**Visit note: transfer axis for assembly and inspection stations**

The customer runs its own pick-and-place and inspection stations, and its own fitters repair them. It needs 300 belt-driven linear slide actuators a year: enclosed, horizontal axes, each with its servo motor.

**Work**
- Stroke 300 mm, payload 25 kg over the middle of the carriage, top speed 2,000 mm/s.
- A full loaded stroke within 0.5 s, back and forth all shift. Return to a point within 0.1 mm.
- If control is lost at full speed with full load, the carriage must be caught at either end.

**Given motor**
- 400 W, 230 V, 3,000 rpm, 1.27 N m rated, 3.81 N m peak, no brake.
- Flange 60 mm square, length 101 mm, pilot 50 mm, four 5.5 mm holes on a 70 mm circle. Keyed shaft 14 x 30 mm, which bears 245 N sideways.
- The drives are set for 40 mm of travel a motor turn.

**Space**
- At most 780 mm long, 165 mm wide and 90 mm above the bed, loose cables apart. At most 12 kg.

**Connections**
- Bed: M6 screws from below on a 100 x 100 mm grid, two 6 mm pins 300 mm apart. Some beds allow only side clamps with nuts for a 5 mm slot.
- Tooling: two rows 99 mm apart, M5 at 20 and 40 mm each side of the middle, and a 6 mm pin at the middle of each row.
- Home and both end limits as 24 V PNP signals.

**Surroundings and upkeep**
- Dry hall, 10 to 40 °C. Dust and chips fall from above and must stay off guides and belt.
- Greasing and belt tensioning from outside, without opening the enclosure. Motor and belt must be changeable with the unit left on its bed.

The designer's answer:

**What the stroke asks of the motor**

I take 1.6 kg for the carriage, so 26.6 kg moves. A 300 mm stroke in 0.5 s needs at least 4 x 0.3 / 0.5² = 4.8 m/s², or 128 N. At 40 mm a turn and 90% efficiency the motor gives 0.9 x 2π x 1.27 / 0.04 = 180 N rated and 539 N peak. That leaves 52 N for friction and the rotor. Reaching 2 m/s within the stroke takes 2² / 0.3 = 13.3 m/s², or 355 N. To spare the motor's shaft, the drive's torque is capped at 2.7 N m, which leaves 382 N. Main belt and drive shaft are still sized for 539 N, in case the cap is ever lost.

**Forty millimetres a turn in 165 mm of width**

A belt pulley of 40 mm circumference would be 12.7 mm across, less than the motor's own shaft. I use a 20-tooth pulley of 5 mm pitch, 100 mm a turn, and reduce 2.5 to 1.

A gearhead in line with the drive shaft is the obvious reducer. But the pulley housing ends 33 mm from the centreline, so the motor alone would reach 134 mm, and the module would be 201.5 mm wide. Instead the motor lies across the travel behind the housing, its body pointing back over the module's width, and a short 3GT belt joins the shafts.

Its pulleys have 26 and 65 teeth. With 24 teeth only 0.25 mm would remain between the keyway's corner and a tooth root; 26 leave 1.2 mm. The large pulley with its belt is 64 mm across, in a cover 67.6 mm high inside. The next pair of this ratio, 28 and 70, would not fit.

**Two rails with the belt between them**

One central rail would stand in the way of the belt's lower run. Lifting that run over a 24 mm guide block raises everything by 18 mm, to 97 mm. Two 15 mm rails, 76 mm apart, let it pass between them, and the carriage face lies at 79 mm. Four blocks of 7.8 kN each carry about 65 N of weight.

The base is an aluminium 6063 extrusion. Its section of about 1,800 mm² weighs 2.5 kg over 520 mm; in steel it would weigh 7.4 kg and take the module past 12 kg. The die also forms the side slots for clamps and sensor nuts. Bed face and rail seats are milled. The near rail lies against a shoulder and the far one is aligned to it.

**A lid that the carriage passes through**

A bellows would collect chips in its folds. I close the 66 mm opening with a still steel strip, 80 mm wide, held down by magnetic strips in the side covers. Two rollers in the carriage lift it by 10 mm, which takes it over the table, and two more lead it down again. At 0.1 mm thick, a 20 mm bend stresses it to 190,000 x 0.1 / 40 = 475 MPa, against full-hard 301's yield of about 965 MPa; its life over all-shift running is to be tested. The table's two legs reach the saddle beneath the strip.

**Keeping the belt taut**

Both ends of the 30 mm polyurethane belt lie in toothed clamps on the saddle, eight teeth each. Near the drive end one free run is about 70 mm long and the other 930 mm, so the short one takes 93% of any thrust, or 501 N at peak. Set to 550 N, it still keeps 49 N and does not go slack; how far the shrinking aluminium base loosens it at 10 °C is to be worked out.

The idler sits in a forked block that slides 3 mm each way. Two screws through the idle end plate draw it, and a set screw in the far wall locks it. The belt pulls well above those screws, so the block hooks under lips of the base.

The idler's outer rings turn under load, so their seats are 0.025 mm under size. Heating aluminium by 30 °C gives back 22 x 11e-6 x 30 = 0.007 mm. The loosest P7 seat grips by only 0.014 - 0.009 = 0.005 mm, so the seats need a tighter tolerance. The tight seats call for bearings of clearance C3.

**A drive shaft that goes in from one side**

The pulley is keyed and pressed onto a C45 shaft, so that reversing brings no backlash. Shaft, pulley and both bearings slide into the housing through the 40 mm seat of the far bearing, and the motor plate closes it. Both seats are bored in one set-up. At peak thrust the main belt pulls about 1,560 N. With the short belt's pull this bends the shaft with 25.5 N m at the keyway; on the 13 mm left there it makes about 118 MPa, well below yield; but every turn reverses it, so fatigue at the keyway is to be worked out.

The motor slides in a recess of its plate: 5 mm inward to pass the belt over the pulley's flange, 2.5 mm outward to tighten it. At 110 N a run the motor shaft carries 2 x 110 x cos 14° = 213 N.

**Catching the carriage**

Four polyurethane buffers wait 9 mm beyond the stroke. At the idle end they stand on steel posts screwed to the end plate; mounted on the tensioning block, they would send the blow into its screws. I estimate that a pair absorbs 34 J at 6.8 kN over 10 mm: full load at 1.6 m/s, since 0.5 x 26.6 x 1.6² = 34 J. Full speed brings 53 J. Braking from it under the torque cap takes 139 mm, and that room at both ends would make the module about 965 mm long. Software limits are no help once control is lost, so hydraulic shock absorbers must replace the buffers: over 15 mm a pair of 80% efficiency has to take 53 + 539 x 0.015 = 61 J, with the motor still pushing and the torque cap lost too, at 61 / (0.8 x 0.015) = 5,100 N. The rotor's energy is still to be added. Whether their bodies fit past the idler's nut and in the 75 mm of length still free is to be worked out.

**How the pieces are made**

At 300 a year, base and side covers earn extrusion dies; both have one section over their length. End plates, saddle, table, housing, motor plate and clamps are milled from 6061, with bearing seats and dowel holes masked for anodising. Shafts, posts and spacers are turned steel. The strip rollers are turned acetal, which runs dry on steel pins. Reduction cover and sensor flag are cut and folded from sheet.

Rails, blocks, belts, pulleys, bearings, buffers and sensors are bought. Each dowelled joint within the module has one round hole and one slot, so scatter in pin distance cannot make it bind.

**Signals and leads**

Nothing electrical rides on the carriage, so there is no moving cable. Three slot photo sensors on the far side give home and both limits. Each limit trips 1 mm past the stroke. The long sensor lead lies in the base's slot, and every lead ends in a plug.

**Building and repairing it**

Rails, blocks and saddle go on first, then the idler block and the drive head. The main belt is threaded and clamped, the idle end plate closes the base, and the belt is tensioned. Motor, short belt and their cover follow, then side covers and table. The strip is clamped at the idle end, the carriage runs along to iron it flat, and its other end is clamped.

One M8 port in the far wall serves all four blocks: the carriage is jogged until each nipple stands behind it. For a new main belt, the strip, carriage top and idle end plate come off while the base stays on its bed. For a new motor only the reduction cover is opened.

**Check against the brief**

- *Stroke, speed, travel a turn:* 300 mm and 40 mm are met. At 3,000 rpm that makes 2,000 mm/s, but reaching it with full load under the torque cap isn't yet shown.
- *Payload:* met for the weight, 65 N a block against 7,800 N. A tall load adds tipping, above all in a buffer blow; to be worked out once the customer gives its height, and tested.
- *Stroke in 0.5 s:* met by calculation, 128 N against 180 N; friction to be tested. For all-shift running, the life of guides, bearings and belts is to be worked out.
- *Return within 0.1 mm:* to be tested.
- *Caught at full speed and load:* missed. The estimate is 1.6 m/s, or 1.5 m/s with the motor pushing, itself to be tested. The blow lands 46 mm above the bed and the end plate's screws sit low, so each upper M5 takes about 6,800 x 46 / (2 x (18.5 + 6² / 18.5)) = 7,650 N. Class 8.8 holds about 8,200 N, only 7% above an estimated load, so the screws aren't shown to hold. At the shock absorbers' 5,100 N the load on each falls to 5,740 N.
- *Motor:* flange and shaft fit. The side load is met at rest, 213 N, and by calculation under the torque cap. The full 3.81 N m would bring 3.81 / 0.0124 = 307 N, for about 0.1 s in a full-speed stop, and the short belt's return run would go slack. Capped at 2.7 N m, the motor pulls the short belt with 218 N: just under the 220 N set in its two runs. The shaft then carries about 220 N of the 245 N it bears, but the return run keeps only 1 N, so each run must be set between 109 and 123 N, and tooth jump tested. The 382 N of thrust left covers the 355 N with only 27 N over for friction and the rotor, so reaching 2 m/s within the loaded stroke isn't shown: both are to be worked out, then tested. If they take more, the motor shaft needs an outboard bearing and a higher cap. A full-speed stop grows from 99 to 139 mm. The cap is a setting in the customer's drive, which the customer has yet to accept, and each module's papers must call for it before the first run.
- *Size:* met with the present buffers: 705 mm long, 148.6 mm wide over the sensors, 79 mm high, against 780, 165 and 90. With the shock absorbers the length is still open.
- *Mass:* estimated at 9 to 10 kg against 12; to be weighed.
- *Bed and tooling:* the hole patterns match. Their pins meet two round holes each, so bed and tooling must keep the pin distance closely. End plates, motor plate and reduction cover end level with the bed face, so a bed that runs on under them needs a relief there.
- *Side clamps:* met by a 5 mm slot in each side; their hold in a buffer blow is to be worked out. A plain end plate would close the slots and leave only nuts that swing in through the opening. The idle end plate is therefore notched there, 9 mm high and 7 mm deep, as it is for the sensor nuts, and sliding nuts go in from that end.
- *Signals:* met by three 24 V PNP sensors.
- *Dust and chips:* the strip shields the opening from above. The carriage cover runs 2 mm above the side covers, and 4 mm at a notch in its drive end that passes the strip's clamp, so dust and small chips are to be tested.
- *10 to 40 °C:* missed by the loosest idler seats with a pulley at 50 °C; running to be tested.
- *Greasing, tensioning and exchange:* met: grease port and tensioning screws are reached from outside, and the base stays on its bed.
- *300 a year:* the processes suit it; not costed.

**A runaway carriage is not yet caught**

The model that follows still has the polyurethane buffers and the P7 idler seats. The shock absorbers and a tighter seat tolerance hold up its release.

design.py (build123d, millimetres) builds the pieces and their assembly, and ends with product, the parts list, where each made piece names the folder of its shop programs. Its other words: bodies: what moves as one, the first standing still; joins: how the copies of a body hold; joints: a tree, each at 0 in the pose drawn; flexible: thin and springy; stops: copies that meet at the end of a range; couples: gears, screws, belts and cables; cables: drawn only; order: each copy with the way it comes from, and how far; show: about six seconds of the product at work; stands: false if it is held, hung or bolted down; mounted: what a wall, door or bench holds; bends: pressed aside as the other moves; in_place: wound, tied or threaded where it sits; carries: the load of its use; yearly: how many are made in a year; spec: the ratings, loads, sizes and flows of such a product; drives: what moves each axis; tools: tool points with their payload. Part 1 of 3:

FILE: design.py
"""Enclosed belt-driven linear module, 135 wide, 300 stroke, 40 mm a motor turn, with a folded 400 W servo motor."""
import math
from typing import NamedTuple

from build123d import *

# ---------------------------------------------------------------- sizes
# x runs from the idle end to the drive end; names in _Z are heights above the underside.
BODY_W = 135
BASE_L = 520
END_T = 13
BODY_L = BASE_L + 2 * END_T
HALF_W = BODY_W / 2
SEAM_Z = 46  # lower edge of the side covers
DECK_Z = 61  # their top, on which the strip lies
AXIS_Z = 35  # motor, drive shaft and idler
EDGE_R = 5
LEAD_IN = 0.5
FACE_CHAMFER = 0.8
CENTRE_HOLE = 2.5

# Base
FLOOR_T = 4.5  # between the rails
SEAT_Z, SHOULDER_Z = 12, 14.5
SEAT_STOCK = 0.5
PAD_IN, LIP_IN, LIP_T = 29, 25.5, 3.5  # the rail seats overhang, and hold the take-up block down
MOUNT_PITCH, MOUNT_HOLES, MOUNT_PIN_X = 100, 5, 150  # underneath: two rows of M6 on a square grid, and two 6 H7 for ISO 2338 pins
GREASE_PORT_X = 300  # in the far wall; the carriage is jogged until each nipple in turn stands behind it
RAIL_Y = 38
RAIL_FLOAT = 0.2  # room to align the far rail to the near one
BOSS_IN, BOSS_Z, WALL_IN = 56.5, 24, 60
UPSTAND_OUT, UPSTAND_Z = 66, 53  # inside the side cover's skirt
SEAM_GAP, SEAM_CHAMFER = 0.4, 0.8
FOOT_SLOT_Z, FOOT_SLOT = 7.5, (5, 1.8, 8.4, 6.3)  # T-slot 5: opening, lip, chamber, depth
NUT_SLOT_Z, NUT_SLOT = 39, (3.2, 1.5, 5.8, 4.3)  # for DIN 562 M3 square nuts
RIB_Z, RIB_PITCH, RIB_COUNT, RIB_W, RIB_DEPTH = 15, 2, 10, 1.2, 0.6

# Side covers, strip and clamps
RIM_T = 5
COVER_END_PLAY = 0.4
COVER_L = BODY_L - 2 * (RIM_T + COVER_END_PLAY)
COVER_T, COVER_LIP_T, COVER_PLAY = 2.5, 3.5, 0.3
OPENING = 66
COVER_BOSS_IN = 58.5
COVER_SCREW_Y, COVER_SCREW_PITCH, COVER_SCREW_SEAT = 63, 248, 5
MAGNET_Y, MAGNET_W, MAGNET_T = 37, 5, 1.5
STRIP_W, STRIP_T = 80, 0.1
STRIP_LIFT, STRIP_R = 10, 20  # the wave that travels with the carriage
BAR_L, BAR_W, BAR_T = 78, 10, 3
BAR_X, BAR_SCREW_Y = 10.2, 20
STRIP_SET = 1  # each way at each end, so that it finds its own length; it lies flat on the magnets, without tension
STRIP_L = BODY_L - 2 * (BAR_X + STRIP_SET) + BAR_W

# End plates
END_H = 62
END_SCREWS = [(side * y, z) for y, z in ((60.5, 18.5), (RAIL_Y, 6)) for side in (-1, 1)]
END_DOWELS = [(side * 52, 4) for side in (-1, 1)]
END_SCREW_SEAT = 6
TENSION_SCREWS = [(side * 20, 13.5) for side in (-1, 1)]
NOTCHES = [(NUT_SLOT_Z, 6, 5), (FOOT_SLOT_Z, 9, 7)]  # at the idle end: middle, height, depth
NOTCH_CHAMFER, NOTCH_R = 1, 1.5
END_BOSS_W, END_BOSS_R = OPENING - 1, 2.5
END_PAD_W, END_PAD_Z, END_PAD_R = 115, 56, 6.5  # behind the buffers
WINDOW_W, WINDOW_H, WINDOW_R = 35, 39, 3.5  # for both runs of the belt

# Buffers, both pairs on the end plates. A pair gives 10 before metal meets, and takes 34 J at 6.8 kN: the full payload at 1.6 m/s
BUFFER_Y, BUFFER_Z = 47, 46
BUFFER_D, BUFFER_H, BUFFER_PLATE, BUFFER_THREAD, BUFFER_STUD = 16, 25, 1.5, 5, 8
BUFFER_RECESS = 2.5  # in the drive end plate
POST_L, POST_THREAD, POST_STUD, POST_RELIEF_D, POST_RELIEF_L, POST_HOLE_D = 46.5, 6, 7.5, 4.5, 2, 4  # at the idle end, past the take-up

# Profile rails 15 x 12.5 and their ball blocks
RAIL_L, RAIL_X, RAIL_W, RAIL_H, RAIL_WAIST = 470, 296, 15, 12.5, 11
RAIL_PITCH, RAIL_HOLES, RAIL_SINK_D, RAIL_SINK = 60, 8, 7.5, 5.3
BLOCK_H, BLOCK_GAP, BLOCK_W, BLOCK_L, BLOCK_STEEL_L = 24, 4.5, 34, 56.8, 39.8
BLOCK_HOLES, BLOCK_THREAD_L, BLOCK_X = 26, 6, 35
BLOCK_CAP_W, BLOCK_PORT_X, BLOCK_PORT_H, BLOCK_PORT_L = 33, 24, 18.5, 4  # M4 grease ports in one end cap; the unused ones stay shut, as sold
NIPPLE_FLATS, NIPPLE_H, NIPPLE_STUD, NIPPLE_FUNNEL, ELBOW_W, ELBOW_TUBE_D = 5.5, 3, 3.5, 3, 6, 4
ELBOW_REACH = 2 * RAIL_Y + BLOCK_CAP_W / 2

# Carriage
CARRIAGE_X = 454.5
CARRIAGE_L, CARRIAGE_W, CARRIAGE_H = 142, 115, 16
TABLE_Z = 63
LAND_L, LAND_IN = 94, 42
PAYLOAD_Y, PAYLOAD_PITCH = 49.5, 20
FLAG_SCREW_X, FLAG_SCREW_H = 7, 12
LID_SCREW_X, LID_SCREW_Y = 51.5, 47.5
LID_WALL, LID_ROOM, LID_DROP, LID_PLAY, LID_INSIDE_R = 2.5, 13, 0.4, 0.2, 3.5  # the lands stand just proud of the cover
LID_NOTCH_W, LID_NOTCH_H = BAR_L + 4, 2  # at the drive end, to pass over the strip clamp in an overrun
LID_RELIEF_L, LID_RELIEF_H = 30, 1  # across its ceiling, where the strip arches between the lift rollers
TABLE_T, TABLE_FLOOR_L, TABLE_R = 6, 70, 3.5
LEDGE_L, LEDGE_OUT, LEDGE_R = 112, 52.5, 2.2
SADDLE_L, SADDLE_W, SADDLE_T, SADDLE_R, BLOCK_SCREW_SEAT = 108, 114, 10, 3, 4.5
SADDLE_RIB_IN, SADDLE_H = 35, 18  # the ends of its two ribs meet the buffers
SADDLE_NOSE_W, SADDLE_NOSE_R = 50, 6.5  # under the belt clamps
SADDLE_Z = SEAT_Z + BLOCK_H
SADDLE_TOP = SADDLE_Z + SADDLE_T
LEG_L, LEG_W, LEG_H, LEG_Y = 45, 15, TABLE_Z - SADDLE_TOP, 23.5  # of the table, down through the opening
LEG_SCREW_X, LEG_SCREW_SEAT = 12, 15
ROLLER_NOTCH, AXLE_L, AXLE_SLOT_W = 42, 60, 3.1
ROLLER_D, ROLLER_PLAY, PIN_D, PIN_L, ROLLER_BORE, ROLLER_BORE_L = 10, 0.5, 3, 20, 3.15, 11
PIN_RIDGE_D = 3.08  # over the grooved half of a pin
LIFT_X, PRESS_X = 30, 60
PRESS_GAP = 0.5  # under the press rollers; the magnets draw the strip down the rest
LIFT_Z = DECK_Z + STRIP_LIFT - ROLLER_D / 2
PRESS_Z = DECK_Z + STRIP_T + PRESS_GAP + ROLLER_D / 2
FRAME_L, FRAME_GAP, FRAME_DROP, FRAME_BRIDGE = 21, 82, 0.5, 3.5
FRAME_FOOT_L = (LEDGE_L - LAND_L) / 2 + 0.5
LIFT_ROLLER_L = ROLLER_NOTCH - 2 * ROLLER_PLAY
PRESS_ROLLER_L = FRAME_GAP - 2 * ROLLER_PLAY
AXLE_SLOT_DEPTH = TABLE_Z + TABLE_T - LIFT_Z + PIN_D / 2
DOWEL_D, DOWEL_L, DOWEL_PRESS = 4, 12, 0.02
DOWEL_DEPTH = DOWEL_L / 2
DOWEL_ROOM, DOWEL_LEAD_IN = DOWEL_DEPTH + 0.5, 0.3  # in the piece that slips over a pair of dowels
DOWEL_SLOT_W, DOWEL_SLIDE = DOWEL_D + 0.05, 1  # the second of the pair stands in a slot


class Belt(NamedTuple):
    pitch: float
    width: float
    back: float  # outside the pitch line
    land: float  # inside it
    tooth: list  # half a tooth: along the belt, below the land
    groove: tuple  # of its pulleys: depth, mouth, floor, corner radius


# Belts and pulleys, HTD 5M and 3GT
MAIN = Belt(5, 30, 1.17, 0.57, [(0.58, 1.94), (1.07, 1.61), (1.44, 0.97), (1.8, 0)], (2.16, 3.25, 3.05, 1.48))
SHORT = Belt(3, 15, 0.89, 0.38, [(0.35, 1.15), (0.65, 0.94), (0.88, 0.55), (1.1, 0)], (1.2, 2, 1.84, 0.88))
MAIN_TEETH, LARGE_TEETH, SMALL_TEETH = 20, 65, 26
MAIN_R = MAIN_TEETH * MAIN.pitch / math.tau
LARGE_R, SMALL_R = LARGE_TEETH * SHORT.pitch / math.tau, SMALL_TEETH * SHORT.pitch / math.tau
IDLER_X, DRIVE_X, MOTOR_X = 42, 582, 658.5
MAIN_PULLEY_W, MAIN_FLANGE_D, MAIN_FLANGE_T = 35, 36, 1.5
SHORT_Y, SHORT_FACE, SHORT_FLANGE_D, SHORT_FLANGE_T, HUB_D, HUB_L, SET_SCREW_L = 60.5, 16.5, 28, 1.2, 29, 8, 5
CLAMP_X, CLAMP_TEETH, CLAMP_W, CLAMP_GROOVE_R, CLAMP_GROOVE_DEPTH = 45, 8, 48, 2, 2.1
CLAMP_L = CLAMP_TEETH * MAIN.pitch
CLAMP_T = AXIS_Z + MAIN_R - MAIN.land - SADDLE_TOP
CLAMP_SCREWS = [(x, y) for x in (-12.5, 12.5) for y in (-19.5, 19.5)]
CAP_T, CAP_CHANNEL_W, CAP_CHANNEL_H = 4.7, MAIN.width + 1, 1.5  # the channel squeezes the belt's back by a seventh

# Take-up block and idler. The main belt is set to 550 N in each run, more than the peak thrust, so that no run goes slack
TAKE_UP_BACK, TAKE_UP_FRONT, TAKE_UP_TOP, TAKE_UP_SILL = 25, 14, 12, 17  # from the idler's axis; it slides 3 each way
TAKE_UP_W, TAKE_UP_FOOT_T, KEEL_PLAY = 2 * RAIL_Y + RAIL_W, 9, 0.3
KEEL_H = SEAT_Z - FLOOR_T - KEEL_PLAY
FORK_IN, FORK_OUT, FORK_DEPTH, FORK_R = 19.5, PAD_IN - KEEL_PLAY, 10, 6.5
LOCK_Z, LOCK_SCREW_L = 17.5, 20  # a set screw in the far wall presses the block against the near rail's shoulder
IDLER_BEARING = (10, 22, 6, 13.8)  # 6900, clearance C3: bore, outside, width, over the inner ring
IDLER_SEAT_FIT = 0.025  # P7: the outer rings turn under the belt's pull, and must stay tight in the warm aluminium pulley
IDLER_SEAT_SPARE = 0.3  # under the near bearing: a flat ram presses it in by both rings until it meets the spacer, so the nut loads no balls
IDLER_HEAD_D, IDLER_HEAD_OUT, IDLER_FLATS, IDLER_FLATS_L = 13, 34.5, 10, 5
IDLER_THREAD, IDLER_TIP, IDLER_RELIEF_D, IDLER_RELIEF_L = 8, 40.5, 6.2, 2.5
IDLER_STEP = FORK_OUT - 1
SPACER_PLAY = 0.1
SLIDE_FIT, PRESS_FIT = 0.02, 0.01  # f7 of the idler shaft in its H7 bores; k6 of the drive shaft's journals

# Pulley housing and drive shaft
HOUSING_L, HOUSING_W, HOUSING_H = 71, 66, 52
HOUSING_BACK = DRIVE_X - BODY_L
POCKET_W, POCKET_H, POCKET_R = 41, WINDOW_H, 6.5
DRIVE_BEARING = (15, 28, 7, 19.2)  # 6902
FAR_BEARING = (17, 40, 12, 24.4)  # 6203, whose seat lets the pulley through
NEAR_SEAT_Y, SHOULDER_BORE, SHOULDER_RELIEF = -29, 24, 1.5
END_FLOAT = 0.3  # of the shaft with its bearings, between the blind seat and the motor plate
FAR_SEAT_Y = HOUSING_W / 2 - FAR_BEARING[2]
HOUSING_SCREWS = [(y, z) for y in (-27, 27) for z in (-19, 19)]
HOUSING_DOWELS = [(y, -8) for y in (-27, 27)]
HOUSING_SCREW_SEAT = 4.5
COLLAR_D, DRIVE_SPACER_D, STUB_D = 22, 18.5, 12
PULLEY_SEAT_D, PULLEY_FIT = 16, 0.03  # s6 in the pulley's H7, so that the key has no backlash
STUB_Y, SHAFT_END_Y = SHORT_Y - SHORT_FACE / 2 - HUB_L, SHORT_Y + SHORT_FACE / 2
MAIN_KEY, STUB_KEY, MOTOR_KEY = (5, 25, 3, 2.3), (4, 16, 2.5, 1.8), (5, 16, 3, 2.3)  # DIN 6885 A: size, length, depth in shaft and hub
KEY_Y = SHORT_Y - 7

# Motor plate and reduction cover
BOX_X, BOX_L, BOX_H = 547, 158, 70
PLATE_T = 12
PLATE_Y = HOUSING_W / 2
BOX_MID = BOX_X + BOX_L / 2
RECESS_X, RECESS_L, RECESS_H, RECESS_DEPTH, RECESS_R = 660, 73, 61, 4, 3.2
PLATE_SCREWS = [(x, z) for x in (-18, 18) for z in (-21, 21)]
PLATE_DOWELS = [(x, 0) for x in (-27, 27)]
PLATE_SCREW_SEAT, PLATE_BORE = 5.5, 34
# The motor slides in until the short belt passes its pulley's flange, and out to set it to 110 N a run: 215 N on a shaft that bears 245
MOTOR_SLIDE_IN, MOTOR_SLIDE_OUT = 5, 2.5
BOX_T, BOX_R, BOX_GAP = 1.2, 1, 0.2  # folded edges are round
LUG_SCREW_PITCH, LUG_SCREW_Y, LUG_SCREW_L = 117, 7, 4
LUG_PITCH = LUG_SCREW_PITCH + 5  # the tongues pass the short belt as the cover comes off
LUG_W, LUG_OFFSET, LUG_ANGLE, LUG_TONGUE, LUG_LAP = 8, 2.8, 45, 7, 9
LUG_SLOT_L, LUG_SLOT_H, LUG_SLOT_DEPTH = 11, 2, 7
TONGUE_Z = BOX_H / 2 - 2 * BOX_T - LUG_OFFSET  # its inner face, from the axis
LUG_SLOT_Z = TONGUE_Z + LUG_SLOT_H / 2
STANDOFFS = [(x, -27) for x in (-73, 73)]  # from the box's middle; the cover's lower edge is screwed to them
STANDOFF_L, STANDOFF_FLATS, STANDOFF_THREAD_L = 31, 5.5, 6
BOX_DEPTH = STANDOFF_L + BOX_T

# Servo motor, 60 frame: pilot 50, four holes of 5.5 on a circle of 70, shaft 14 x 30
MOTOR_W, MOTOR_L, MOTOR_FLANGE_T = 60, 101, 11
MOTOR_NOTCH, MOTOR_NOTCH_R, MOTOR_EDGE_R = 12, 5, 3.5
MOTOR_PILOT_D, MOTOR_PILOT_H, MOTOR_PCD, MOTOR_SHAFT_D, MOTOR_SHAFT_L = 50, 3, 70, 14, 30
MOTOR_Y = PLATE_Y + RECESS_DEPTH
MOTOR_SCREW_OUT = MOTOR_PCD / math.sqrt(8)
MOTOR_SCREWS = [(a * MOTOR_SCREW_OUT, b * MOTOR_SCREW_OUT) for a in (-1, 1) for b in (-1, 1)]
NUT_BAR_L, NUT_BAR_W, NUT_BAR_T = 58, 10, 6  # for the four button-head screws in the flange
HOOD = (10, 9, 17)  # over each lead's outlet: height, out from the case, length
POWER_OUTLET, ENCODER_OUTLET = (-1, -45), (-10, -65)  # above the axis, behind the flange's face
PLUG_X, PLUG_Y = 625, (104, 128)


class Plug(NamedTuple):
    thread: float
    d: float
    length: float
    cup: float
    pin_circle: float
    pins: int


M12_PLUG, M8_PLUG = Plug(12, 20, 55, 8.7, 5.5, 4), Plug(8, 10, 36, 5.6, 3.4, 3)

# Sensors and flag
SENSOR_X = (160.5, 457.5, 482.5)  # idle-end limit; behind the carriage home and drive-end limit
SENSOR_L, SENSOR_OUT, SENSOR_UP, SENSOR_DOWN = 7, 13.6, 15.5, 3.5
SENSOR_GAP, SENSOR_GAP_DEPTH, SENSOR_FOOT_L, SENSOR_FOOT_T, SENSOR_SCREW_X = 5, 9, 23, 2.5, 8
FLAG_T, FLAG_R, FLAG_W, FLAG_TAB_W = 0.8, 0.8, 11, 22
FLAG_TOP, FLAG_TAB_H, FLAG_ARM = 3.5, 6.5, 4.5  # tab above the screws, its height, arm below the screws
FLAG_OUT = HALF_W + SENSOR_OUT / 2 - CARRIAGE_W / 2 + FLAG_T / 2
VANE_FROM, VANE_TO, VANE_TOP, VANE_STEP, VANE_TIP = 14, 34, 13, 19, 27.5  # along x, to stay in the beam through an overrun; below the screws
SENSOR_PLUG_X, SENSOR_PLUG_Y = 545, (116, 101, 86)
SQUARE_NUT = (5.5, 1.8)

# Metric screws: pitch, clearance hole, counterbore; ISO 4762 head; ISO 7380 head; ISO 7089 washer; socket
PITCH = {3: 0.5, 4: 0.7, 5: 0.8, 6: 1, 8: 1.25}
CLEARANCE = {3: 3.4, 4: 4.5, 5: 5.5}
COUNTERBORE = {3: 6, 4: 8, 5: 9.5}
CAP_HEAD = {3: 5.5, 4: 7, 5: 8.5}
BUTTON_HEAD = {3: (5.7, 1.65, 2), 5: (9.5, 2.75, 3), 8: (14, 4.4, 5)}
WASHER = {8: (8.4, 16, 1.6)}
HEX_KEY = {3: 2.5, 4: 3, 5: 4}
SUNK_HEAD = 2.24  # ISO 10642: head over thread diameter

# Travel from the drawn place, buffer to buffer; the working stroke lies in its middle, 9 short of each buffer
TRAVEL = (END_T + POST_L + BUFFER_H + SADDLE_L / 2 - CARRIAGE_X, BODY_L - END_T + BUFFER_RECESS - BUFFER_H - SADDLE_L / 2 - CARRIAGE_X)
STROKE = 300
STROKE_END = (sum(TRAVEL) + STROKE) / 2
LEAD = MAIN_TEETH * MAIN.pitch * SMALL_TEETH / LARGE_TEETH

# ---------------------------------------------------------------- holes
UP, DOWN, LEFT, RIGHT, NEAR, FAR = (0, 0, 1), (0, 0, -1), (-1, 0, 0), (1, 0, 0), (0, -1, 0), (0, 1, 0)
SIDES = (-1, 1)
ON = (Align.CENTER, Align.CENTER, Align.MIN)
UNDER = (Align.CENTER, Align.CENTER, Align.MAX)


class Holes(NamedTuple):
    """Like holes in one face: their mouths, the way that face looks, and the drill's size and depth."""
    at: list
    way: tuple
    d: float
    depth: float
    through: bool = False
    thread: float = 0
    fit: float = 0  # reamed to this size
    length: float = 0  # of thread or fit
    seat_d: float = 0
    seat: float = 0
    sink: float = 0  # diameter of a 90 degree countersink


def tapped(at, way, size, length, through=False):
    return Holes(at, way, size - PITCH[size], length + 3 * PITCH[size] * (not through), through, thread=size, length=length)


def reamed(at, way, d, length, through=False, pilot=1, lead_in=DOWEL_LEAD_IN, under=0):
    """A blind one is drilled deeper by pilot; one that grips its pin is reamed under size."""
    return Holes(at, way, d - 0.2, length + pilot * (not through), through, fit=d - under, length=length, sink=d + 2 * lead_in if lead_in else 0)


def cleared(at, way, size, depth, seat=0, sunk=False):
    return Holes(at, way, CLEARANCE[size], depth, True, seat_d=COUNTERBORE[size] if seat else 0, seat=seat, sink=SUNK_HEAD * size * sunk)


class DowelSlot(NamedTuple):
    """A short blind slot: the middle of its mouth, the way that face looks, and the way it runs."""
    at: tuple
    way: tuple
    along: tuple


def hole_and_slot(at, way):
    """For two ISO 2338 dowels. An H7 hole locates the piece; a slot that points at it only clocks it, so their distance may scatter."""
    first, second = at
    return reamed([first], way, DOWEL_D, DOWEL_ROOM), DowelSlot(second, way, tuple((Vector(second) - Vector(first)).normalized()))


def dowel_slot(slot):
    """The room of a slot, with its lead-in."""
    mouth = Plane(origin=slot.at, x_dir=slot.along, z_dir=slot.way)
    with BuildPart() as room:
        with BuildSketch(mouth):
            SlotCenterToCenter(DOWEL_SLIDE, DOWEL_SLOT_W + 2 * DOWEL_LEAD_IN)
        extrude(amount=-DOWEL_LEAD_IN, taper=45)
        with BuildSketch(mouth):
            SlotCenterToCenter(DOWEL_SLIDE, DOWEL_SLOT_W)
        extrude(amount=-DOWEL_ROOM)
    return room.part


def facing(way, points):
    """Places whose z axis points that way."""
    return [Location(Plane(origin=p, x_dir=(0, 1, 0) if way[0] else (1, 0, 0), z_dir=way)) for p in points]


def drill(*patterns):
    """Cuts the holes into the part that is being built."""
    for holes in patterns:
        with Locations(*facing(holes.way, holes.at)):
            for d, depth in ((holes.d, holes.depth), (holes.thread or holes.fit, holes.length), (holes.seat_d, holes.seat)):
                if d:
                    Cylinder(d / 2, depth, align=UNDER, mode=Mode.SUBTRACT)
            if holes.sink:
                Cone(holes.d / 4, holes.sink / 2, holes.sink / 2 - holes.d / 4, align=UNDER, mode=Mode.SUBTRACT)


def grid(x, y):
    return [(a * x, b * y) for a in SIDES for b in SIDES]


RAIL_SCREW_X = [(k - (RAIL_HOLES - 1) / 2) * RAIL_PITCH for k in range(RAIL_HOLES)]
COVER_SCREW_X = [k * COVER_SCREW_PITCH for k in (-1, 0, 1)]
BLOCK_SCREWS = [(x + dx, y + dy) for x, y in grid(BLOCK_X, RAIL_Y) for dx, dy in grid(BLOCK_HOLES / 2, BLOCK_HOLES / 2)]
MOUNT_X = [(k - (MOUNT_HOLES - 1) / 2) * MOUNT_PITCH for k in range(MOUNT_HOLES)]

BASE_RAIL_HOLES = tapped([(RAIL_X + x - BODY_L / 2, side * RAIL_Y, SEAT_Z) for side in SIDES for x in RAIL_SCREW_X], UP, 4, 7.9)
BASE_MOUNT_HOLES = tapped([(x, side * MOUNT_PITCH / 2, 0) for side in SIDES for x in MOUNT_X], DOWN, 6, 9)
BASE_MOUNT_PINS = reamed([(end * MOUNT_PIN_X, -MOUNT_PITCH / 2, 0) for end in SIDES], DOWN, 6, 8)
BASE_LOCK_HOLE = tapped([(IDLER_X - FORK_DEPTH - BODY_L / 2, HALF_W, LOCK_Z)], FAR, 5, HALF_W - BOSS_IN, through=True)
BASE_GREASE_PORT = tapped([(GREASE_PORT_X - BODY_L / 2, HALF_W, SEAT_Z + BLOCK_PORT_H)], FAR, 8, HALF_W - BOSS_IN, through=True)
BASE_COVER_HOLES = tapped([(x, side * COVER_SCREW_Y, UPSTAND_Z) for side in SIDES for x in COVER_SCREW_X], UP, 3, 8)
BASE_END_HOLES = [tapped([(end * BASE_L / 2, y, z) for y, z in END_SCREWS], (end, 0, 0), 5, 10.5) for end in SIDES]
BASE_END_DOWELS = [reamed([(end * BASE_L / 2, y, z) for y, z in END_DOWELS], (end, 0, 0), DOWEL_D, DOWEL_DEPTH + 1, pilot=0, under=DOWEL_PRESS) for end in SIDES]
SIDE_COVER_HOLES = cleared([(x, COVER_SCREW_Y - HALF_W, DECK_Z - SEAM_Z) for x in COVER_SCREW_X], UP, 3, DECK_Z - UPSTAND_Z, seat=COVER_SCREW_SEAT)
BAR_HOLES = cleared([(0, side * BAR_SCREW_Y, BAR_T) for side in SIDES], UP, 3, BAR_T, sunk=True)

END_PLATE_HOLES = cleared([(0, y, z) for y, z in END_SCREWS], LEFT, 5, END_T, seat=END_SCREW_SEAT)
END_PLATE_DOWEL, END_PLATE_SLOT = hole_and_slot([(END_T, y, z) for y, z in END_DOWELS], RIGHT)
END_PLATE_BAR_HOLES = tapped([(BAR_X, side * BAR_SCREW_Y, DECK_Z) for side in SIDES], UP, 3, 6)
IDLE_PLATE_TENSION_HOLES = cleared([(0, y, z) for y, z in TENSION_SCREWS], LEFT, 5, END_T, seat=END_SCREW_SEAT)
IDLE_PLATE_POST_HOLES = tapped([(END_T, side * BUFFER_Y, BUFFER_Z) for side in SIDES], RIGHT, POST_THREAD, 9)._replace(depth=10.5)
POST_BUFFER_HOLE = tapped([(0, 0, POST_L)], UP, BUFFER_THREAD, BUFFER_STUD + 2)
POST_CROSS_HOLE = Holes([(BUFFER_D / 2, 0, POST_L / 2)], RIGHT, POST_HOLE_D, BUFFER_D, through=True)
DRIVE_PLATE_HOUSING_HOLES = cleared([(END_T, y, AXIS_Z + z) for y, z in HOUSING_SCREWS], RIGHT, 4, END_T, seat=HOUSING_SCREW_SEAT)
DRIVE_PLATE_HOUSING_DOWEL, DRIVE_PLATE_HOUSING_SLOT = hole_and_slot([(0, y, AXIS_Z + z) for y, z in HOUSING_DOWELS], LEFT)
DRIVE_PLATE_RECESSES = Holes(IDLE_PLATE_POST_HOLES.at, RIGHT, BUFFER_D + 1, BUFFER_RECESS)
DRIVE_PLATE_BUFFER_HOLES = tapped([(x - BUFFER_RECESS, y, z) for x, y, z in DRIVE_PLATE_RECESSES.at], RIGHT, BUFFER_THREAD, END_T - BUFFER_RECESS, through=True)

SADDLE_BLOCK_HOLES = [cleared([(x, y, top) for x, y in BLOCK_SCREWS if (abs(y) > SADDLE_RIB_IN) == in_rib], UP, 4, top, seat=top - SADDLE_T + BLOCK_SCREW_SEAT)
                      for top, in_rib in ((SADDLE_T, False), (SADDLE_H, True))]
SADDLE_CLAMP_HOLES = tapped([(end * CLAMP_X + x, y, SADDLE_T) for end in SIDES for x, y in CLAMP_SCREWS], UP, 4, SADDLE_T, through=True)
SADDLE_TABLE_HOLES = tapped([(x, y, SADDLE_T) for x, y in grid(LEG_SCREW_X, LEG_Y)], UP, 5, SADDLE_T, through=True)
SADDLE_DOWELS = reamed([(0, side * LEG_Y, SADDLE_T) for side in SIDES], UP, DOWEL_D, DOWEL_DEPTH, under=DOWEL_PRESS)
TABLE_HOLES = cleared([(x, y, TABLE_T) for x, y in grid(LEG_SCREW_X, LEG_Y)], UP, 5, TABLE_T + LEG_H, seat=LEG_SCREW_SEAT)
TABLE_DOWEL, TABLE_SLOT = hole_and_slot([(0, side * LEG_Y, -LEG_H) for side in SIDES], DOWN)
TABLE_PAYLOAD_HOLES = tapped([(k * PAYLOAD_PITCH, side * PAYLOAD_Y, CARRIAGE_H) for side in SIDES for k in (-2, -1, 1, 2)], UP, 5, 10)
TABLE_PAYLOAD_DOWELS = reamed([(0, side * PAYLOAD_Y, CARRIAGE_H) for side in SIDES], UP, 6, 8)  # for ISO 2338 pins of the payload
TABLE_LID_HOLES = tapped([(x, y, TABLE_T) for x, y in grid(LID_SCREW_X, LID_SCREW_Y)], UP, 3, TABLE_T, through=True)
TABLE_FLAG_HOLES = [tapped([(end * FLAG_SCREW_X, side * CARRIAGE_W / 2, FLAG_SCREW_H) for end in SIDES], (0, side, 0), 3, 6.5) for side in SIDES]
FRAME_HOLES = cleared([(LID_SCREW_X - LAND_L / 2, side * LID_SCREW_Y, LID_ROOM) for side in SIDES], UP, 3, LID_ROOM - TABLE_T)
FRAME_PINS = [reamed([(PRESS_X - LAND_L / 2, side * LEDGE_OUT, PRESS_Z - TABLE_Z)], (0, side, 0), PIN_D, LEDGE_OUT - FRAME_GAP / 2, through=True) for side in SIDES]
LID_HOLES = cleared([(x, y, CARRIAGE_H - LID_DROP) for x, y in grid(LID_SCREW_X, LID_SCREW_Y)], UP, 3, CARRIAGE_H - LID_DROP - LID_ROOM, sunk=True)
CLAMP_HOLES = cleared([(x, y, CLAMP_T) for x, y in CLAMP_SCREWS], UP, 4, CLAMP_T)
CAP_HOLES = cleared([(x, y, 0) for x, y in CLAMP_SCREWS], DOWN, 4, CAP_T)

TAKE_UP_TENSION_HOLES = tapped([(-TAKE_UP_BACK, y, z - AXIS_Z) for y, z in TENSION_SCREWS], LEFT, 5, 13)
TAKE_UP_HEAD_BORE = reamed([(0, -FORK_OUT, 0)], NEAR, IDLER_HEAD_D, FORK_OUT - FORK_IN, through=True)
TAKE_UP_TIP_BORE = reamed([(0, FORK_IN, 0)], NEAR, IDLER_BEARING[0], FORK_OUT - FORK_IN, through=True, lead_in=0)
HOUSING_END_HOLES = tapped([(-HOUSING_BACK, y, z) for y, z in HOUSING_SCREWS], LEFT, 4, 9)
HOUSING_END_DOWELS = reamed([(-HOUSING_BACK, y, z) for y, z in HOUSING_DOWELS], LEFT, DOWEL_D, DOWEL_DEPTH, under=DOWEL_PRESS)
HOUSING_PLATE_HOLES = tapped([(x, PLATE_Y, z) for x, z in PLATE_SCREWS], FAR, 5, 11)
HOUSING_PLATE_DOWELS = reamed([(x, PLATE_Y, z) for x, z in PLATE_DOWELS], FAR, DOWEL_D, DOWEL_DEPTH, under=DOWEL_PRESS)
MOTOR_PLATE_HOLES = cleared([(x, PLATE_T, z) for x, z in PLATE_SCREWS], FAR, 5, PLATE_T, seat=PLATE_SCREW_SEAT)
MOTOR_PLATE_DOWEL, MOTOR_PLATE_SLOT = hole_and_slot([(x, 0, z) for x, z in PLATE_DOWELS], NEAR)
MOTOR_PLATE_STANDOFF_HOLES = tapped([(BOX_MID - DRIVE_X + x, PLATE_T, z) for x, z in STANDOFFS], FAR, 3, STANDOFF_THREAD_L + 1)
BOX_HOLES = cleared([(x, z, 0) for x, z in STANDOFFS], DOWN, 3, BOX_T)
LUG_X = [BOX_MID - DRIVE_X + end * LUG_PITCH / 2 for end in SIDES]
MOTOR_PLATE_LUG_HOLES = tapped([(BOX_MID - DRIVE_X + end * LUG_SCREW_PITCH / 2, LUG_SCREW_Y, BOX_H / 2) for end in SIDES], UP, 3,
                               BOX_H / 2 - TONGUE_Z - LUG_SLOT_H, through=True)


# ---------------------------------------------------------------- body
def t_slot(z, opening, lip, chamber, depth):
    """A T-slot in the base's side, as corners from below to above."""
    low = [(HALF_W, opening / 2), (HALF_W - lip, opening / 2), (HALF_W - lip, chamber / 2), (HALF_W - depth, chamber / 2)]
    return [(y, z - h) for y, h in low] + [(y, z + h) for y, h in reversed(low)]


def base_section():
    """The base as extruded, in y and z, with stock on the underside and the rail seats."""
    ribs = [(HALF_W - depth, RIB_Z + k * RIB_PITCH + h) for k in range(RIB_COUNT)
            for depth, h in ((0, -RIB_W / 2), (RIB_DEPTH, -RIB_W / 6), (RIB_DEPTH, RIB_W / 6), (0, RIB_W / 2))]
    ledge, shoulder = SEAM_Z - SEAM_GAP, RAIL_Y + RAIL_W / 2 - SEAT_STOCK
    half = [(HALF_W, -SEAT_STOCK), *t_slot(FOOT_SLOT_Z, *FOOT_SLOT), *ribs, *t_slot(NUT_SLOT_Z, *NUT_SLOT),
            (HALF_W, ledge - SEAM_CHAMFER), (HALF_W - SEAM_CHAMFER, ledge), (UPSTAND_OUT, ledge), (UPSTAND_OUT, UPSTAND_Z),
            (WALL_IN, UPSTAND_Z), (WALL_IN, BOSS_Z + WALL_IN - BOSS_IN), (BOSS_IN, BOSS_Z), (BOSS_IN, SHOULDER_Z),
            (shoulder, SHOULDER_Z), (shoulder, SEAT_Z + SEAT_STOCK), (LIP_IN, SEAT_Z + SEAT_STOCK),
            (LIP_IN, SEAT_Z - LIP_T), (PAD_IN, SEAT_Z - LIP_T), (PAD_IN, FLOOR_T)]
    return half + [(-y, z) for y, z in reversed(half)]


SEAT_EDGES = (-RAIL_Y - RAIL_W / 2, RAIL_Y + RAIL_W / 2 + RAIL_FLOAT)


def make_base():
    with BuildPart() as base:
        with BuildSketch(Plane.YZ):
            Polygon(*base_section(), align=None)
        extrude(amount=BASE_L / 2, both=True)
        Box(BASE_L, BODY_W, SEAT_STOCK, align=UNDER, mode=Mode.SUBTRACT)  # mounting face
        with Locations((0, sum(SEAT_EDGES) / 2, SEAT_Z)):  # rail seats and their shoulders
            Box(BASE_L, SEAT_EDGES[1] - SEAT_EDGES[0], SHOULDER_Z, align=ON, mode=Mode.SUBTRACT)
        drill(BASE_MOUNT_HOLES, BASE_MOUNT_PINS, BASE_RAIL_HOLES, BASE_COVER_HOLES, *BASE_END_HOLES, *BASE_END_DOWELS, BASE_LOCK_HOLE, BASE_GREASE_PORT)
    return base.part


def side_cover_section():
    """In y and z from the foot of its outer face; the second corner is the round edge."""
    groove_in, groove_out = MAGNET_Y - MAGNET_W / 2 - COVER_PLAY, MAGNET_Y + MAGNET_W / 2 + COVER_PLAY
    lip, under, step = DECK_Z - COVER_LIP_T, DECK_Z - COVER_T, COVER_LIP_T - COVER_T
    corners = [(HALF_W, SEAM_Z), (HALF_W, DECK_Z), (groove_out, DECK_Z), (groove_out, DECK_Z - MAGNET_T), (groove_in, DECK_Z - MAGNET_T),
               (groove_in, DECK_Z), (OPENING / 2, DECK_Z), (OPENING / 2, lip), (LAND_IN, lip), (LAND_IN + step, under),
               (COVER_BOSS_IN - step, under), (COVER_BOSS_IN, lip), (COVER_BOSS_IN, UPSTAND_Z),
               (UPSTAND_OUT + COVER_PLAY, UPSTAND_Z), (UPSTAND_OUT + COVER_PLAY, SEAM_Z)]
    return [(y - HALF_W, z - SEAM_Z) for y, z in corners]


def make_side_cover():
    with BuildPart() as cover:
        with BuildSketch(Plane.YZ) as section:
            Polygon(*side_cover_section(), align=None)
            fillet(section.vertices().sort_by_distance((*side_cover_section()[1], 0))[0], EDGE_R)
        extrude(amount=COVER_L / 2, both=True)
        drill(SIDE_COVER_HOLES)
    return cover.part


def end_plate_outline(notched):
    """In y and z. The notches let the nuts of sensors and side clamps slide into the base."""
    with BuildSketch() as outline:
        Rectangle(BODY_W, END_H, align=(Align.CENTER, Align.MIN))
        fillet(outline.vertices().group_by(Axis.Y)[-1], EDGE_R)
        if notched:
            for z, height, depth in NOTCHES:
                with Locations(*[(side * HALF_W, z) for side in SIDES]):
                    RectangleRounded(2 * depth, height, NOTCH_R, mode=Mode.SUBTRACT)
                chamfer([v for v in outline.vertices() if abs(v.X) > HALF_W - 0.1 and abs(v.Y - z) < height / 2 + 0.1], NOTCH_CHAMFER)
    return outline.sketch


def end_plate_boss():
    """What stands behind the rim: it closes the base, backs the buffers, and carries the strip between the side covers."""
    with BuildSketch() as boss:
        Rectangle(BODY_W, SEAM_Z - SEAM_GAP, align=(Align.CENTER, Align.MIN))
        for width, top, r in ((END_PAD_W, END_PAD_Z, END_PAD_R), (END_BOSS_W, DECK_Z, END_BOSS_R)):
            Rectangle(width, top, align=(Align.CENTER, Align.MIN))
            fillet(boss.vertices().group_by(Axis.Y)[-2].sort_by(Axis.X)[1:3], r)
    return boss.sketch


def end_plate(notched):
    with BuildPart() as plate:
        extrude(Plane.YZ * end_plate_outline(notched), amount=RIM_T)
        extrude(Plane.YZ * (end_plate_outline(notched) & end_plate_boss()), amount=END_T)
        drill(END_PLATE_HOLES, END_PLATE_DOWEL, END_PLATE_BAR_HOLES)
        add(dowel_slot(END_PLATE_SLOT), mode=Mode.SUBTRACT)
    return plate.part


def make_idle_end_plate():
    with BuildPart() as plate:
        add(end_plate(notched=True))
        drill(IDLE_PLATE_TENSION_HOLES, IDLE_PLATE_POST_HOLES)
    return plate.part


def make_drive_end_plate():
    with BuildPart() as plate:
        add(end_plate(notched=False))
        with BuildSketch(Plane.YZ):
            with Locations((0, AXIS_Z)):
                RectangleRounded(WINDOW_W, WINDOW_H, WINDOW_R)
        extrude(amount=END_T, mode=Mode.SUBTRACT)
        drill(DRIVE_PLATE_HOUSING_HOLES, DRIVE_PLATE_HOUSING_DOWEL, DRIVE_PLATE_RECESSES, DRIVE_PLATE_BUFFER_HOLES)
        add(dowel_slot(DRIVE_PLATE_HOUSING_SLOT), mode=Mode.SUBTRACT)
    return plate.part


def folded(start, heading, t, steps):
    """The section of a folded sheet. Its underside starts at start; a step is a straight length, or (angle, inside radius), + to the left."""
    lower, upper, at = [], [], Vector(*start)

    def across(h, angle):
        return Vector(0, h).rotate(Axis.Z, angle)

    for step in steps:
        if isinstance(step, tuple):
            angle, r = step
            reach = r + t if angle > 0 else -r
            centre = at + across(reach, heading)
            for edges, h in ((lower, 0), (upper, t)):
                edges.append(Edge.make_three_point_arc(*(centre + across(h - reach, heading + angle * f) for f in (0, 0.5, 1))))
            heading += angle
            at = centre - across(reach, heading)
        else:
            end = at + Vector(step, 0).rotate(Axis.Z, heading)
            for edges, h in ((lower, 0), (upper, t)):
                edges.append(Edge.make_line(at + across(h, heading), end + across(h, heading)))
            at = end
    ends = [Edge.make_line(lower[0] @ 0, upper[0] @ 0), Edge.make_line(lower[-1] @ 1, upper[-1] @ 1)]
    return Face(Wire(lower + upper + ends))


def strip_steps():
    """From the idle end: flat, up the ramp, over the lift rollers, down, flat."""
    inside = STRIP_R - ROLLER_D / 2
    foot = PRESS_X + math.sqrt(inside**2 - (inside - PRESS_GAP) ** 2)
    run, bow = foot - LIFT_X, 2 * STRIP_R + STRIP_T
    ramp = math.sqrt(run**2 + (bow - STRIP_LIFT) ** 2 - bow**2)
    angle = math.degrees(math.atan2(bow, ramp) - math.atan2(bow - STRIP_LIFT, run))
    middle = CARRIAGE_X - BODY_L / 2
    return [STRIP_L / 2 + middle - foot, (angle, STRIP_R), ramp, (-angle, STRIP_R), 2 * LIFT_X,
            (-angle, STRIP_R), ramp, (angle, STRIP_R), STRIP_L / 2 - middle - foot]


STRIP_SLOTS = grid(BODY_L / 2 - BAR_X, BAR_SCREW_Y)


def make_sealing_strip():
    with BuildPart() as strip:
        extrude(Plane.XZ * folded((-STRIP_L / 2, 0), 0, STRIP_T, strip_steps()), amount=STRIP_W / 2, both=True)
        with BuildSketch():
            with Locations(*STRIP_SLOTS):
                SlotCenterToCenter(2 * STRIP_SET, CLEARANCE[3])
        extrude(amount=STRIP_T, mode=Mode.SUBTRACT)
    return strip.part


def make_strip_clamp():
    with BuildPart() as bar:
        Box(BAR_W, BAR_L, BAR_T, align=ON)
        drill(BAR_HOLES)
    return bar.part


# ---------------------------------------------------------------- carriage
def saddle_outline():
    with BuildSketch() as plan:
        RectangleRounded(SADDLE_L, SADDLE_W, SADDLE_R)
        RectangleRounded(2 * CLAMP_X + CLAMP_L, SADDLE_NOSE_W, SADDLE_R)
        fillet([v for v in plan.vertices() if math.dist((abs(v.X), abs(v.Y)), (SADDLE_L / 2, SADDLE_NOSE_W / 2)) < 0.1], SADDLE_NOSE_R)
    return plan.sketch


def make_saddle():
    with BuildPart() as saddle:
        extrude(saddle_outline(), amount=SADDLE_H)
        with Locations((0, 0, SADDLE_T)):
            Box(2 * SADDLE_L, 2 * SADDLE_RIB_IN, SADDLE_H, align=ON, mode=Mode.SUBTRACT)
        drill(*SADDLE_BLOCK_HOLES, SADDLE_CLAMP_HOLES, SADDLE_TABLE_HOLES, SADDLE_DOWELS)
    return saddle.part


def lands(play=0.0):
    """The two raised lands, from above."""
    with BuildSketch() as plan:
        with Locations((0, LAND_IN - play)):
            Rectangle(LAND_L + 2 * play, CARRIAGE_W / 2 - LAND_IN + play, align=(Align.CENTER, Align.MIN))
        fillet(plan.vertices().group_by(Axis.Y)[0], EDGE_R + play)
        mirror(about=Plane.XZ)
    return plan.sketch


def table_outline():
    with BuildSketch() as plan:
        Rectangle(TABLE_FLOOR_L, 2 * LAND_IN)
        for length, out in ((LEDGE_L, LEDGE_OUT), (LAND_L, CARRIAGE_W / 2)):
            with Locations(*[(0, side * (LAND_IN + out) / 2) for side in SIDES]):
                Rectangle(length, out - LAND_IN)
        with Locations(*[(end * (LEG_L + LAND_L) / 2, 0) for end in SIDES]):
            RectangleRounded(LAND_L, ROLLER_NOTCH, TABLE_R, mode=Mode.SUBTRACT)
        for x, y, r in ((TABLE_FLOOR_L / 2, LAND_IN, TABLE_R), (LAND_L / 2, LEDGE_OUT, LEDGE_R)):
            fillet([v for v in plan.vertices() if math.dist((abs(v.X), abs(v.Y)), (x, y)) < 0.1], r)
    return plan.sketch


def make_table():
    """The strip runs over its floor, between the lands, and keeps the lift rollers' axles down in their slots."""
    with BuildPart() as table:
        extrude(table_outline(), amount=TABLE_T)
        extrude(lands(), amount=CARRIAGE_H, dir=UP)
        with BuildSketch():
            with Locations(*[(0, side * LEG_Y) for side in SIDES]):
                RectangleRounded(LEG_L, LEG_W, TABLE_R)
        extrude(amount=-LEG_H)
        with BuildSketch(Plane.XY.offset(TABLE_T)):
            with Locations(*[(end * LIFT_X, 0) for end in SIDES]):
                SlotCenterToCenter(AXLE_L, AXLE_SLOT_W, rotation=90)
        extrude(amount=-AXLE_SLOT_DEPTH, mode=Mode.SUBTRACT)
        drill(TABLE_HOLES, TABLE_DOWEL, TABLE_PAYLOAD_HOLES, TABLE_PAYLOAD_DOWELS, TABLE_LID_HOLES, *TABLE_FLAG_HOLES)
        add(dowel_slot(TABLE_SLOT), mode=Mode.SUBTRACT)
    return table.part


def make_roller_frame():
    """A bridge over the strip, with a foot on each of the table's ledges and an ear for each pin."""
    from_end = (Align.MIN, Align.CENTER, Align.MAX)
    with BuildPart() as frame:
        with Locations((0, 0, LID_ROOM)):
            Box(FRAME_L, 2 * LEDGE_OUT, LID_ROOM + FRAME_DROP, align=from_end)
        with Locations((0, 0, LID_ROOM - FRAME_BRIDGE)):
            Box(FRAME_L, FRAME_GAP, LID_ROOM, align=from_end, mode=Mode.SUBTRACT)
        with Locations((0, 0, TABLE_T)):
            Box(FRAME_FOOT_L, 2 * LEDGE_OUT, LID_ROOM, align=from_end, mode=Mode.SUBTRACT)
        drill(FRAME_HOLES, *FRAME_PINS)
    return frame.part


def lid_outline():
    with BuildSketch() as plan:
        RectangleRounded(CARRIAGE_L, CARRIAGE_W, EDGE_R)
        add(lands(LID_PLAY), mode=Mode.SUBTRACT)
    return plan.sketch


def make_carriage_cover():
    with BuildPart() as lid:
        extrude(lid_outline(), amount=CARRIAGE_H - LID_DROP)
        with BuildSketch():
            RectangleRounded(CARRIAGE_L - 2 * LID_WALL, CARRIAGE_W - 2 * LID_WALL, LID_INSIDE_R)
        extrude(amount=LID_ROOM, mode=Mode.SUBTRACT)
        with Locations((0, 0, LID_ROOM)):
            Box(LID_RELIEF_L, CARRIAGE_W, LID_RELIEF_H, align=ON, mode=Mode.SUBTRACT)
        with Locations(((CARRIAGE_L - LID_WALL) / 2, 0, 0)):
            Box(LID_WALL, LID_NOTCH_W, LID_NOTCH_H, align=ON, mode=Mode.SUBTRACT)
        drill(LID_HOLES)
    return lid.part


def sleeve(outside, bore, length, edge=0.3):
    with BuildPart() as ring:
        Cylinder(outside / 2, length, align=ON)
        chamfer(ring.edges().filter_by(GeomType.CIRCLE), edge)
        if bore:
            Cylinder(bore / 2, length, align=ON, mode=Mode.SUBTRACT)
    return ring.part


def roller(length, bored):
    with BuildPart() as body:
        add(sleeve(ROLLER_D, 0, length, LEAD_IN))
        drill(*(Holes([(0, 0, z)], way, ROLLER_BORE, bored, sink=ROLLER_BORE + 0.6) for z, way in ((0, DOWN), (length, UP))))
    return body.part


def make_lift_roller():
    return roller(LIFT_ROLLER_L, LIFT_ROLLER_L / 2)


def make_press_roller():
    return roller(PRESS_ROLLER_L, ROLLER_BORE_L)


CLAMP_GROOVE_X = [(k - (CLAMP_TEETH - 1) / 2) * MAIN.pitch for k in range(CLAMP_TEETH)]


def make_belt_clamp():
    """The grooves take eight teeth of an HTD 5M belt."""
    with BuildPart() as clamp:
        Box(CLAMP_L, CLAMP_W, CLAMP_T, align=ON)
        with BuildSketch(Plane.XZ):
            with Locations(*[(x, CLAMP_T - CLAMP_GROOVE_DEPTH) for x in CLAMP_GROOVE_X]):
                SlotOverall(2 * CLAMP_T, 2 * CLAMP_GROOVE_R, rotation=90, align=(Align.MIN, Align.CENTER))
        extrude(amount=CLAMP_W / 2, both=True, mode=Mode.SUBTRACT)
        drill(CLAMP_HOLES)
    return clamp.part


def make_clamp_cap():
    with BuildPart() as cap:
        Box(CLAMP_L, CLAMP_W, CAP_T, align=ON)
        Box(CLAMP_L, CAP_CHANNEL_W, CAP_CHANNEL_H, align=ON, mode=Mode.SUBTRACT)
        drill(CAP_HOLES)
    return cap.part


# From the top of the tab, between the screws: down, out over the side cover, and down to the sensors.
FLAG_STEPS = [FLAG_TOP + FLAG_ARM - FLAG_R, (90, FLAG_R), FLAG_OUT - 2 * (FLAG_R + FLAG_T), (-90, FLAG_R), VANE_TIP - FLAG_ARM - FLAG_T - FLAG_R]


def flag_outline():
    """In x and z, from the screws."""
    tab_foot = FLAG_TOP - FLAG_TAB_H
    return [(-FLAG_TAB_W / 2, FLAG_TOP), (-FLAG_TAB_W / 2, tab_foot), (-FLAG_W / 2, tab_foot), (-FLAG_W / 2, -VANE_STEP),
            (VANE_FROM, -VANE_STEP), (VANE_FROM, -VANE_TIP), (VANE_TO, -VANE_TIP), (VANE_TO, -VANE_TOP),
            (FLAG_W / 2, -VANE_TOP), (FLAG_W / 2, tab_foot), (FLAG_TAB_W / 2, tab_foot), (FLAG_TAB_W / 2, FLAG_TOP)]


FLAG_HOLES = cleared([(end * FLAG_SCREW_X, 0, 0) for end in SIDES], NEAR, 3, FLAG_T)

def make_sensor_flag():
    with BuildPart() as flag:
        extrude(Plane.YZ * folded((0, FLAG_TOP), -90, FLAG_T, FLAG_STEPS), amount=VANE_TO, both=True)
        with BuildSketch(Plane.XZ):
            Polygon(*flag_outline(), align=None)
        extrude(amount=FLAG_OUT, both=True, mode=Mode.INTERSECT)
        drill(FLAG_HOLES)
    return flag.part


# ---------------------------------------------------------------- idle end
def make_take_up_block():
    """A fork on two feet, which slide on the rail seats. Its keel hooks under the seats' lips, so the belt can't tip it while it is being set."""
    length, seat = TAKE_UP_BACK + TAKE_UP_FRONT, SEAT_Z - AXIS_Z
    with BuildPart() as block:
        with Locations((TAKE_UP_FRONT - length / 2, 0, seat)):
            Box(length, TAKE_UP_W, TAKE_UP_FOOT_T, align=ON)
            with Locations((0, 0, -KEEL_H)):
                Box(length, 2 * FORK_OUT, TAKE_UP_TOP - seat + KEEL_H, align=ON)
            with Locations(*[(0, side * (LIP_IN - KEEL_PLAY + FORK_OUT) / 2, 0) for side in SIDES]):
                Box(length, FORK_OUT - LIP_IN + KEEL_PLAY, LIP_T + KEEL_PLAY, align=UNDER, mode=Mode.SUBTRACT)
            with Locations((0, 0, -TAKE_UP_SILL - seat)):
                Box(length, 2 * FORK_IN, AXIS_Z, align=ON, mode=Mode.SUBTRACT)
        with BuildSketch():
            with Locations((-FORK_DEPTH, 0)):
                RectangleRounded(2 * length, 2 * FORK_IN, FORK_R, align=(Align.MIN, Align.CENTER))
        extrude(amount=-AXIS_Z, mode=Mode.SUBTRACT)
        drill(TAKE_UP_TENSION_HOLES, TAKE_UP_HEAD_BORE, TAKE_UP_TIP_BORE)
    return block.part


def shaft_profile(steps):
    """Radius and z along a shaft of (diameter, from, to) steps, with a lead-in on each outer corner."""
    points = []
    for k, (d, start, end) in enumerate(steps):
        r = d / 2
        rises, falls = k == 0 or steps[k - 1][0] < d, k == len(steps) - 1 or steps[k + 1][0] < d
        shouldered = k == 0 or r - LEAD_IN > points[-1][0] + 0.1  # a low step is all lead-in
        points += [(r - LEAD_IN, start)] * shouldered + [(r, start + LEAD_IN)] if rises else [(r, start)]
        points += [(r, end - LEAD_IN), (r - LEAD_IN, end)] if falls else [(r, end)]
    return points


def shaft(steps, centres=()):
    """centres: the ends, -1 and 1, that keep a 60 degree centre hole."""
    ends = {-1: steps[0][1], 1: steps[-1][2]}
    with BuildPart() as bar:
        with BuildSketch(Plane.XZ):
            Polygon((0, ends[-1]), *shaft_profile(steps), (0, ends[1]), align=None)
        revolve(axis=Axis.Z)
        for end in centres:
            with Locations(*facing((0, 0, -end), [(0, 0, ends[end])])):
                Cone(CENTRE_HOLE / 2, 0, CENTRE_HOLE * math.cos(math.radians(30)), align=ON, mode=Mode.SUBTRACT)
    return bar.part


IDLER_STEPS = [(IDLER_HEAD_D - SLIDE_FIT, -IDLER_HEAD_OUT, -MAIN_PULLEY_W / 2), (IDLER_BEARING[0] - SLIDE_FIT, -MAIN_PULLEY_W / 2, IDLER_STEP),
               (IDLER_RELIEF_D, IDLER_STEP, IDLER_STEP + IDLER_RELIEF_L), (IDLER_THREAD, IDLER_STEP + IDLER_RELIEF_L, IDLER_TIP)]


def make_idler_shaft():
    """Its shoulder and nut clamp both inner rings against the far leg of the fork."""
    with BuildPart() as axle:
        add(shaft(IDLER_STEPS, centres=[1]))
        with Locations(*[(0, side * (IDLER_FLATS + IDLER_HEAD_D) / 2, -IDLER_HEAD_OUT) for side in SIDES]):
            Box(IDLER_HEAD_D, IDLER_HEAD_D, IDLER_FLATS_L, align=ON, mode=Mode.SUBTRACT)
    return axle.part


POST_STEPS = [(POST_THREAD, -POST_STUD, -POST_RELIEF_L), (POST_RELIEF_D, -POST_RELIEF_L, 0), (BUFFER_D, 0, POST_L)]


def make_buffer_post():
    """It leads an overrun past the take-up into the idle end plate; a bar through the cross hole tightens it."""
    with BuildPart() as post:
        add(shaft(POST_STEPS))
        drill(POST_BUFFER_HOLE, POST_CROSS_HOLE)
    return post.part


IDLER_SPACER = (IDLER_HEAD_D, IDLER_BEARING[0] + SPACER_PLAY, MAIN_PULLEY_W - 2 * IDLER_BEARING[2])
IDLER_COLLAR = (IDLER_HEAD_D, IDLER_BEARING[0] + SPACER_PLAY, FORK_IN - MAIN_PULLEY_W / 2)
DRIVE_SPACER = (DRIVE_SPACER_D, DRIVE_BEARING[0] + SPACER_PLAY, -MAIN_PULLEY_W / 2 - NEAR_SEAT_Y - DRIVE_BEARING[2])


def make_idler_spacer():
    return sleeve(*IDLER_SPACER)


def make_idler_collar():
    return sleeve(*IDLER_COLLAR)


# ---------------------------------------------------------------- drive end
def make_drive_spacer():
    return sleeve(*DRIVE_SPACER)


PULLEY_SEAT_Y = LEAD_IN - MAIN_PULLEY_W / 2
DRIVE_STEPS = [(DRIVE_BEARING[0] + PRESS_FIT, NEAR_SEAT_Y, PULLEY_SEAT_Y), (PULLEY_SEAT_D + PULLEY_FIT, PULLEY_SEAT_Y, MAIN_PULLEY_W / 2),
               (COLLAR_D, MAIN_PULLEY_W / 2, FAR_SEAT_Y), (FAR_BEARING[0] + PRESS_FIT, FAR_SEAT_Y, STUB_Y), (STUB_D, STUB_Y, SHAFT_END_Y)]
DRIVE_KEYWAYS = [(MAIN_KEY, PULLEY_SEAT_D, 0), (STUB_KEY, STUB_D, KEY_Y)]


def keyway(key, d, z):
    """The room of a DIN 6885 A key on the +x side of a shaft."""
    size, length, depth, _ = key
    with BuildPart() as room:
        with BuildSketch(Plane.YZ.offset(d / 2 - depth)):
            with Locations((0, z)):
                SlotOverall(length, size, rotation=90)
        extrude(amount=size)
    return room.part


def make_drive_shaft():
    with BuildPart() as axle:
        add(shaft(DRIVE_STEPS, centres=SIDES))
        for key in DRIVE_KEYWAYS:
            add(keyway(*key), mode=Mode.SUBTRACT)
    return axle.part


NEAR_SEAT_L = -FAR_SEAT_Y - NEAR_SEAT_Y + END_FLOAT
PULLEY_BORE = reamed([(0, PLATE_Y, 0)], FAR, FAR_BEARING[1], PLATE_Y + FAR_SEAT_Y, pilot=0, lead_in=LEAD_IN)
BEARING_BORE = Holes([(0, -FAR_SEAT_Y, 0)], FAR, SHOULDER_BORE, NEAR_SEAT_L + SHOULDER_RELIEF,
                     fit=DRIVE_BEARING[1], length=NEAR_SEAT_L, sink=DRIVE_BEARING[1] + 2 * LEAD_IN)


def make_pulley_housing():
    """The shaft slides in with its pulley and both bearings on; the seats are H7, for a 6203 and, blind, a 6902.
    The far seat runs on past the pulley, and its round wall turns the belt's end as that is threaded."""
    with BuildPart() as housing:
        with Locations((HOUSING_L / 2 - HOUSING_BACK, 0, 0)):
            Box(HOUSING_L, HOUSING_W, HOUSING_H)
        chamfer(housing.faces().sort_by(Axis.Y)[0].edges(), FACE_CHAMFER)
        with BuildSketch(Plane.YZ):
            RectangleRounded(POCKET_W, POCKET_H, POCKET_R)
        extrude(amount=-HOUSING_BACK, mode=Mode.SUBTRACT)
        drill(PULLEY_BORE, BEARING_BORE, HOUSING_END_HOLES, HOUSING_END_DOWELS, HOUSING_PLATE_HOLES, HOUSING_PLATE_DOWELS)
    return housing.part


PILOT_SLOT_W = MOTOR_PILOT_D + 0.1
MOTOR_SLOT_X, MOTOR_SLOT_L = MOTOR_X - DRIVE_X + (MOTOR_SLIDE_OUT - MOTOR_SLIDE_IN) / 2, MOTOR_SLIDE_IN + MOTOR_SLIDE_OUT
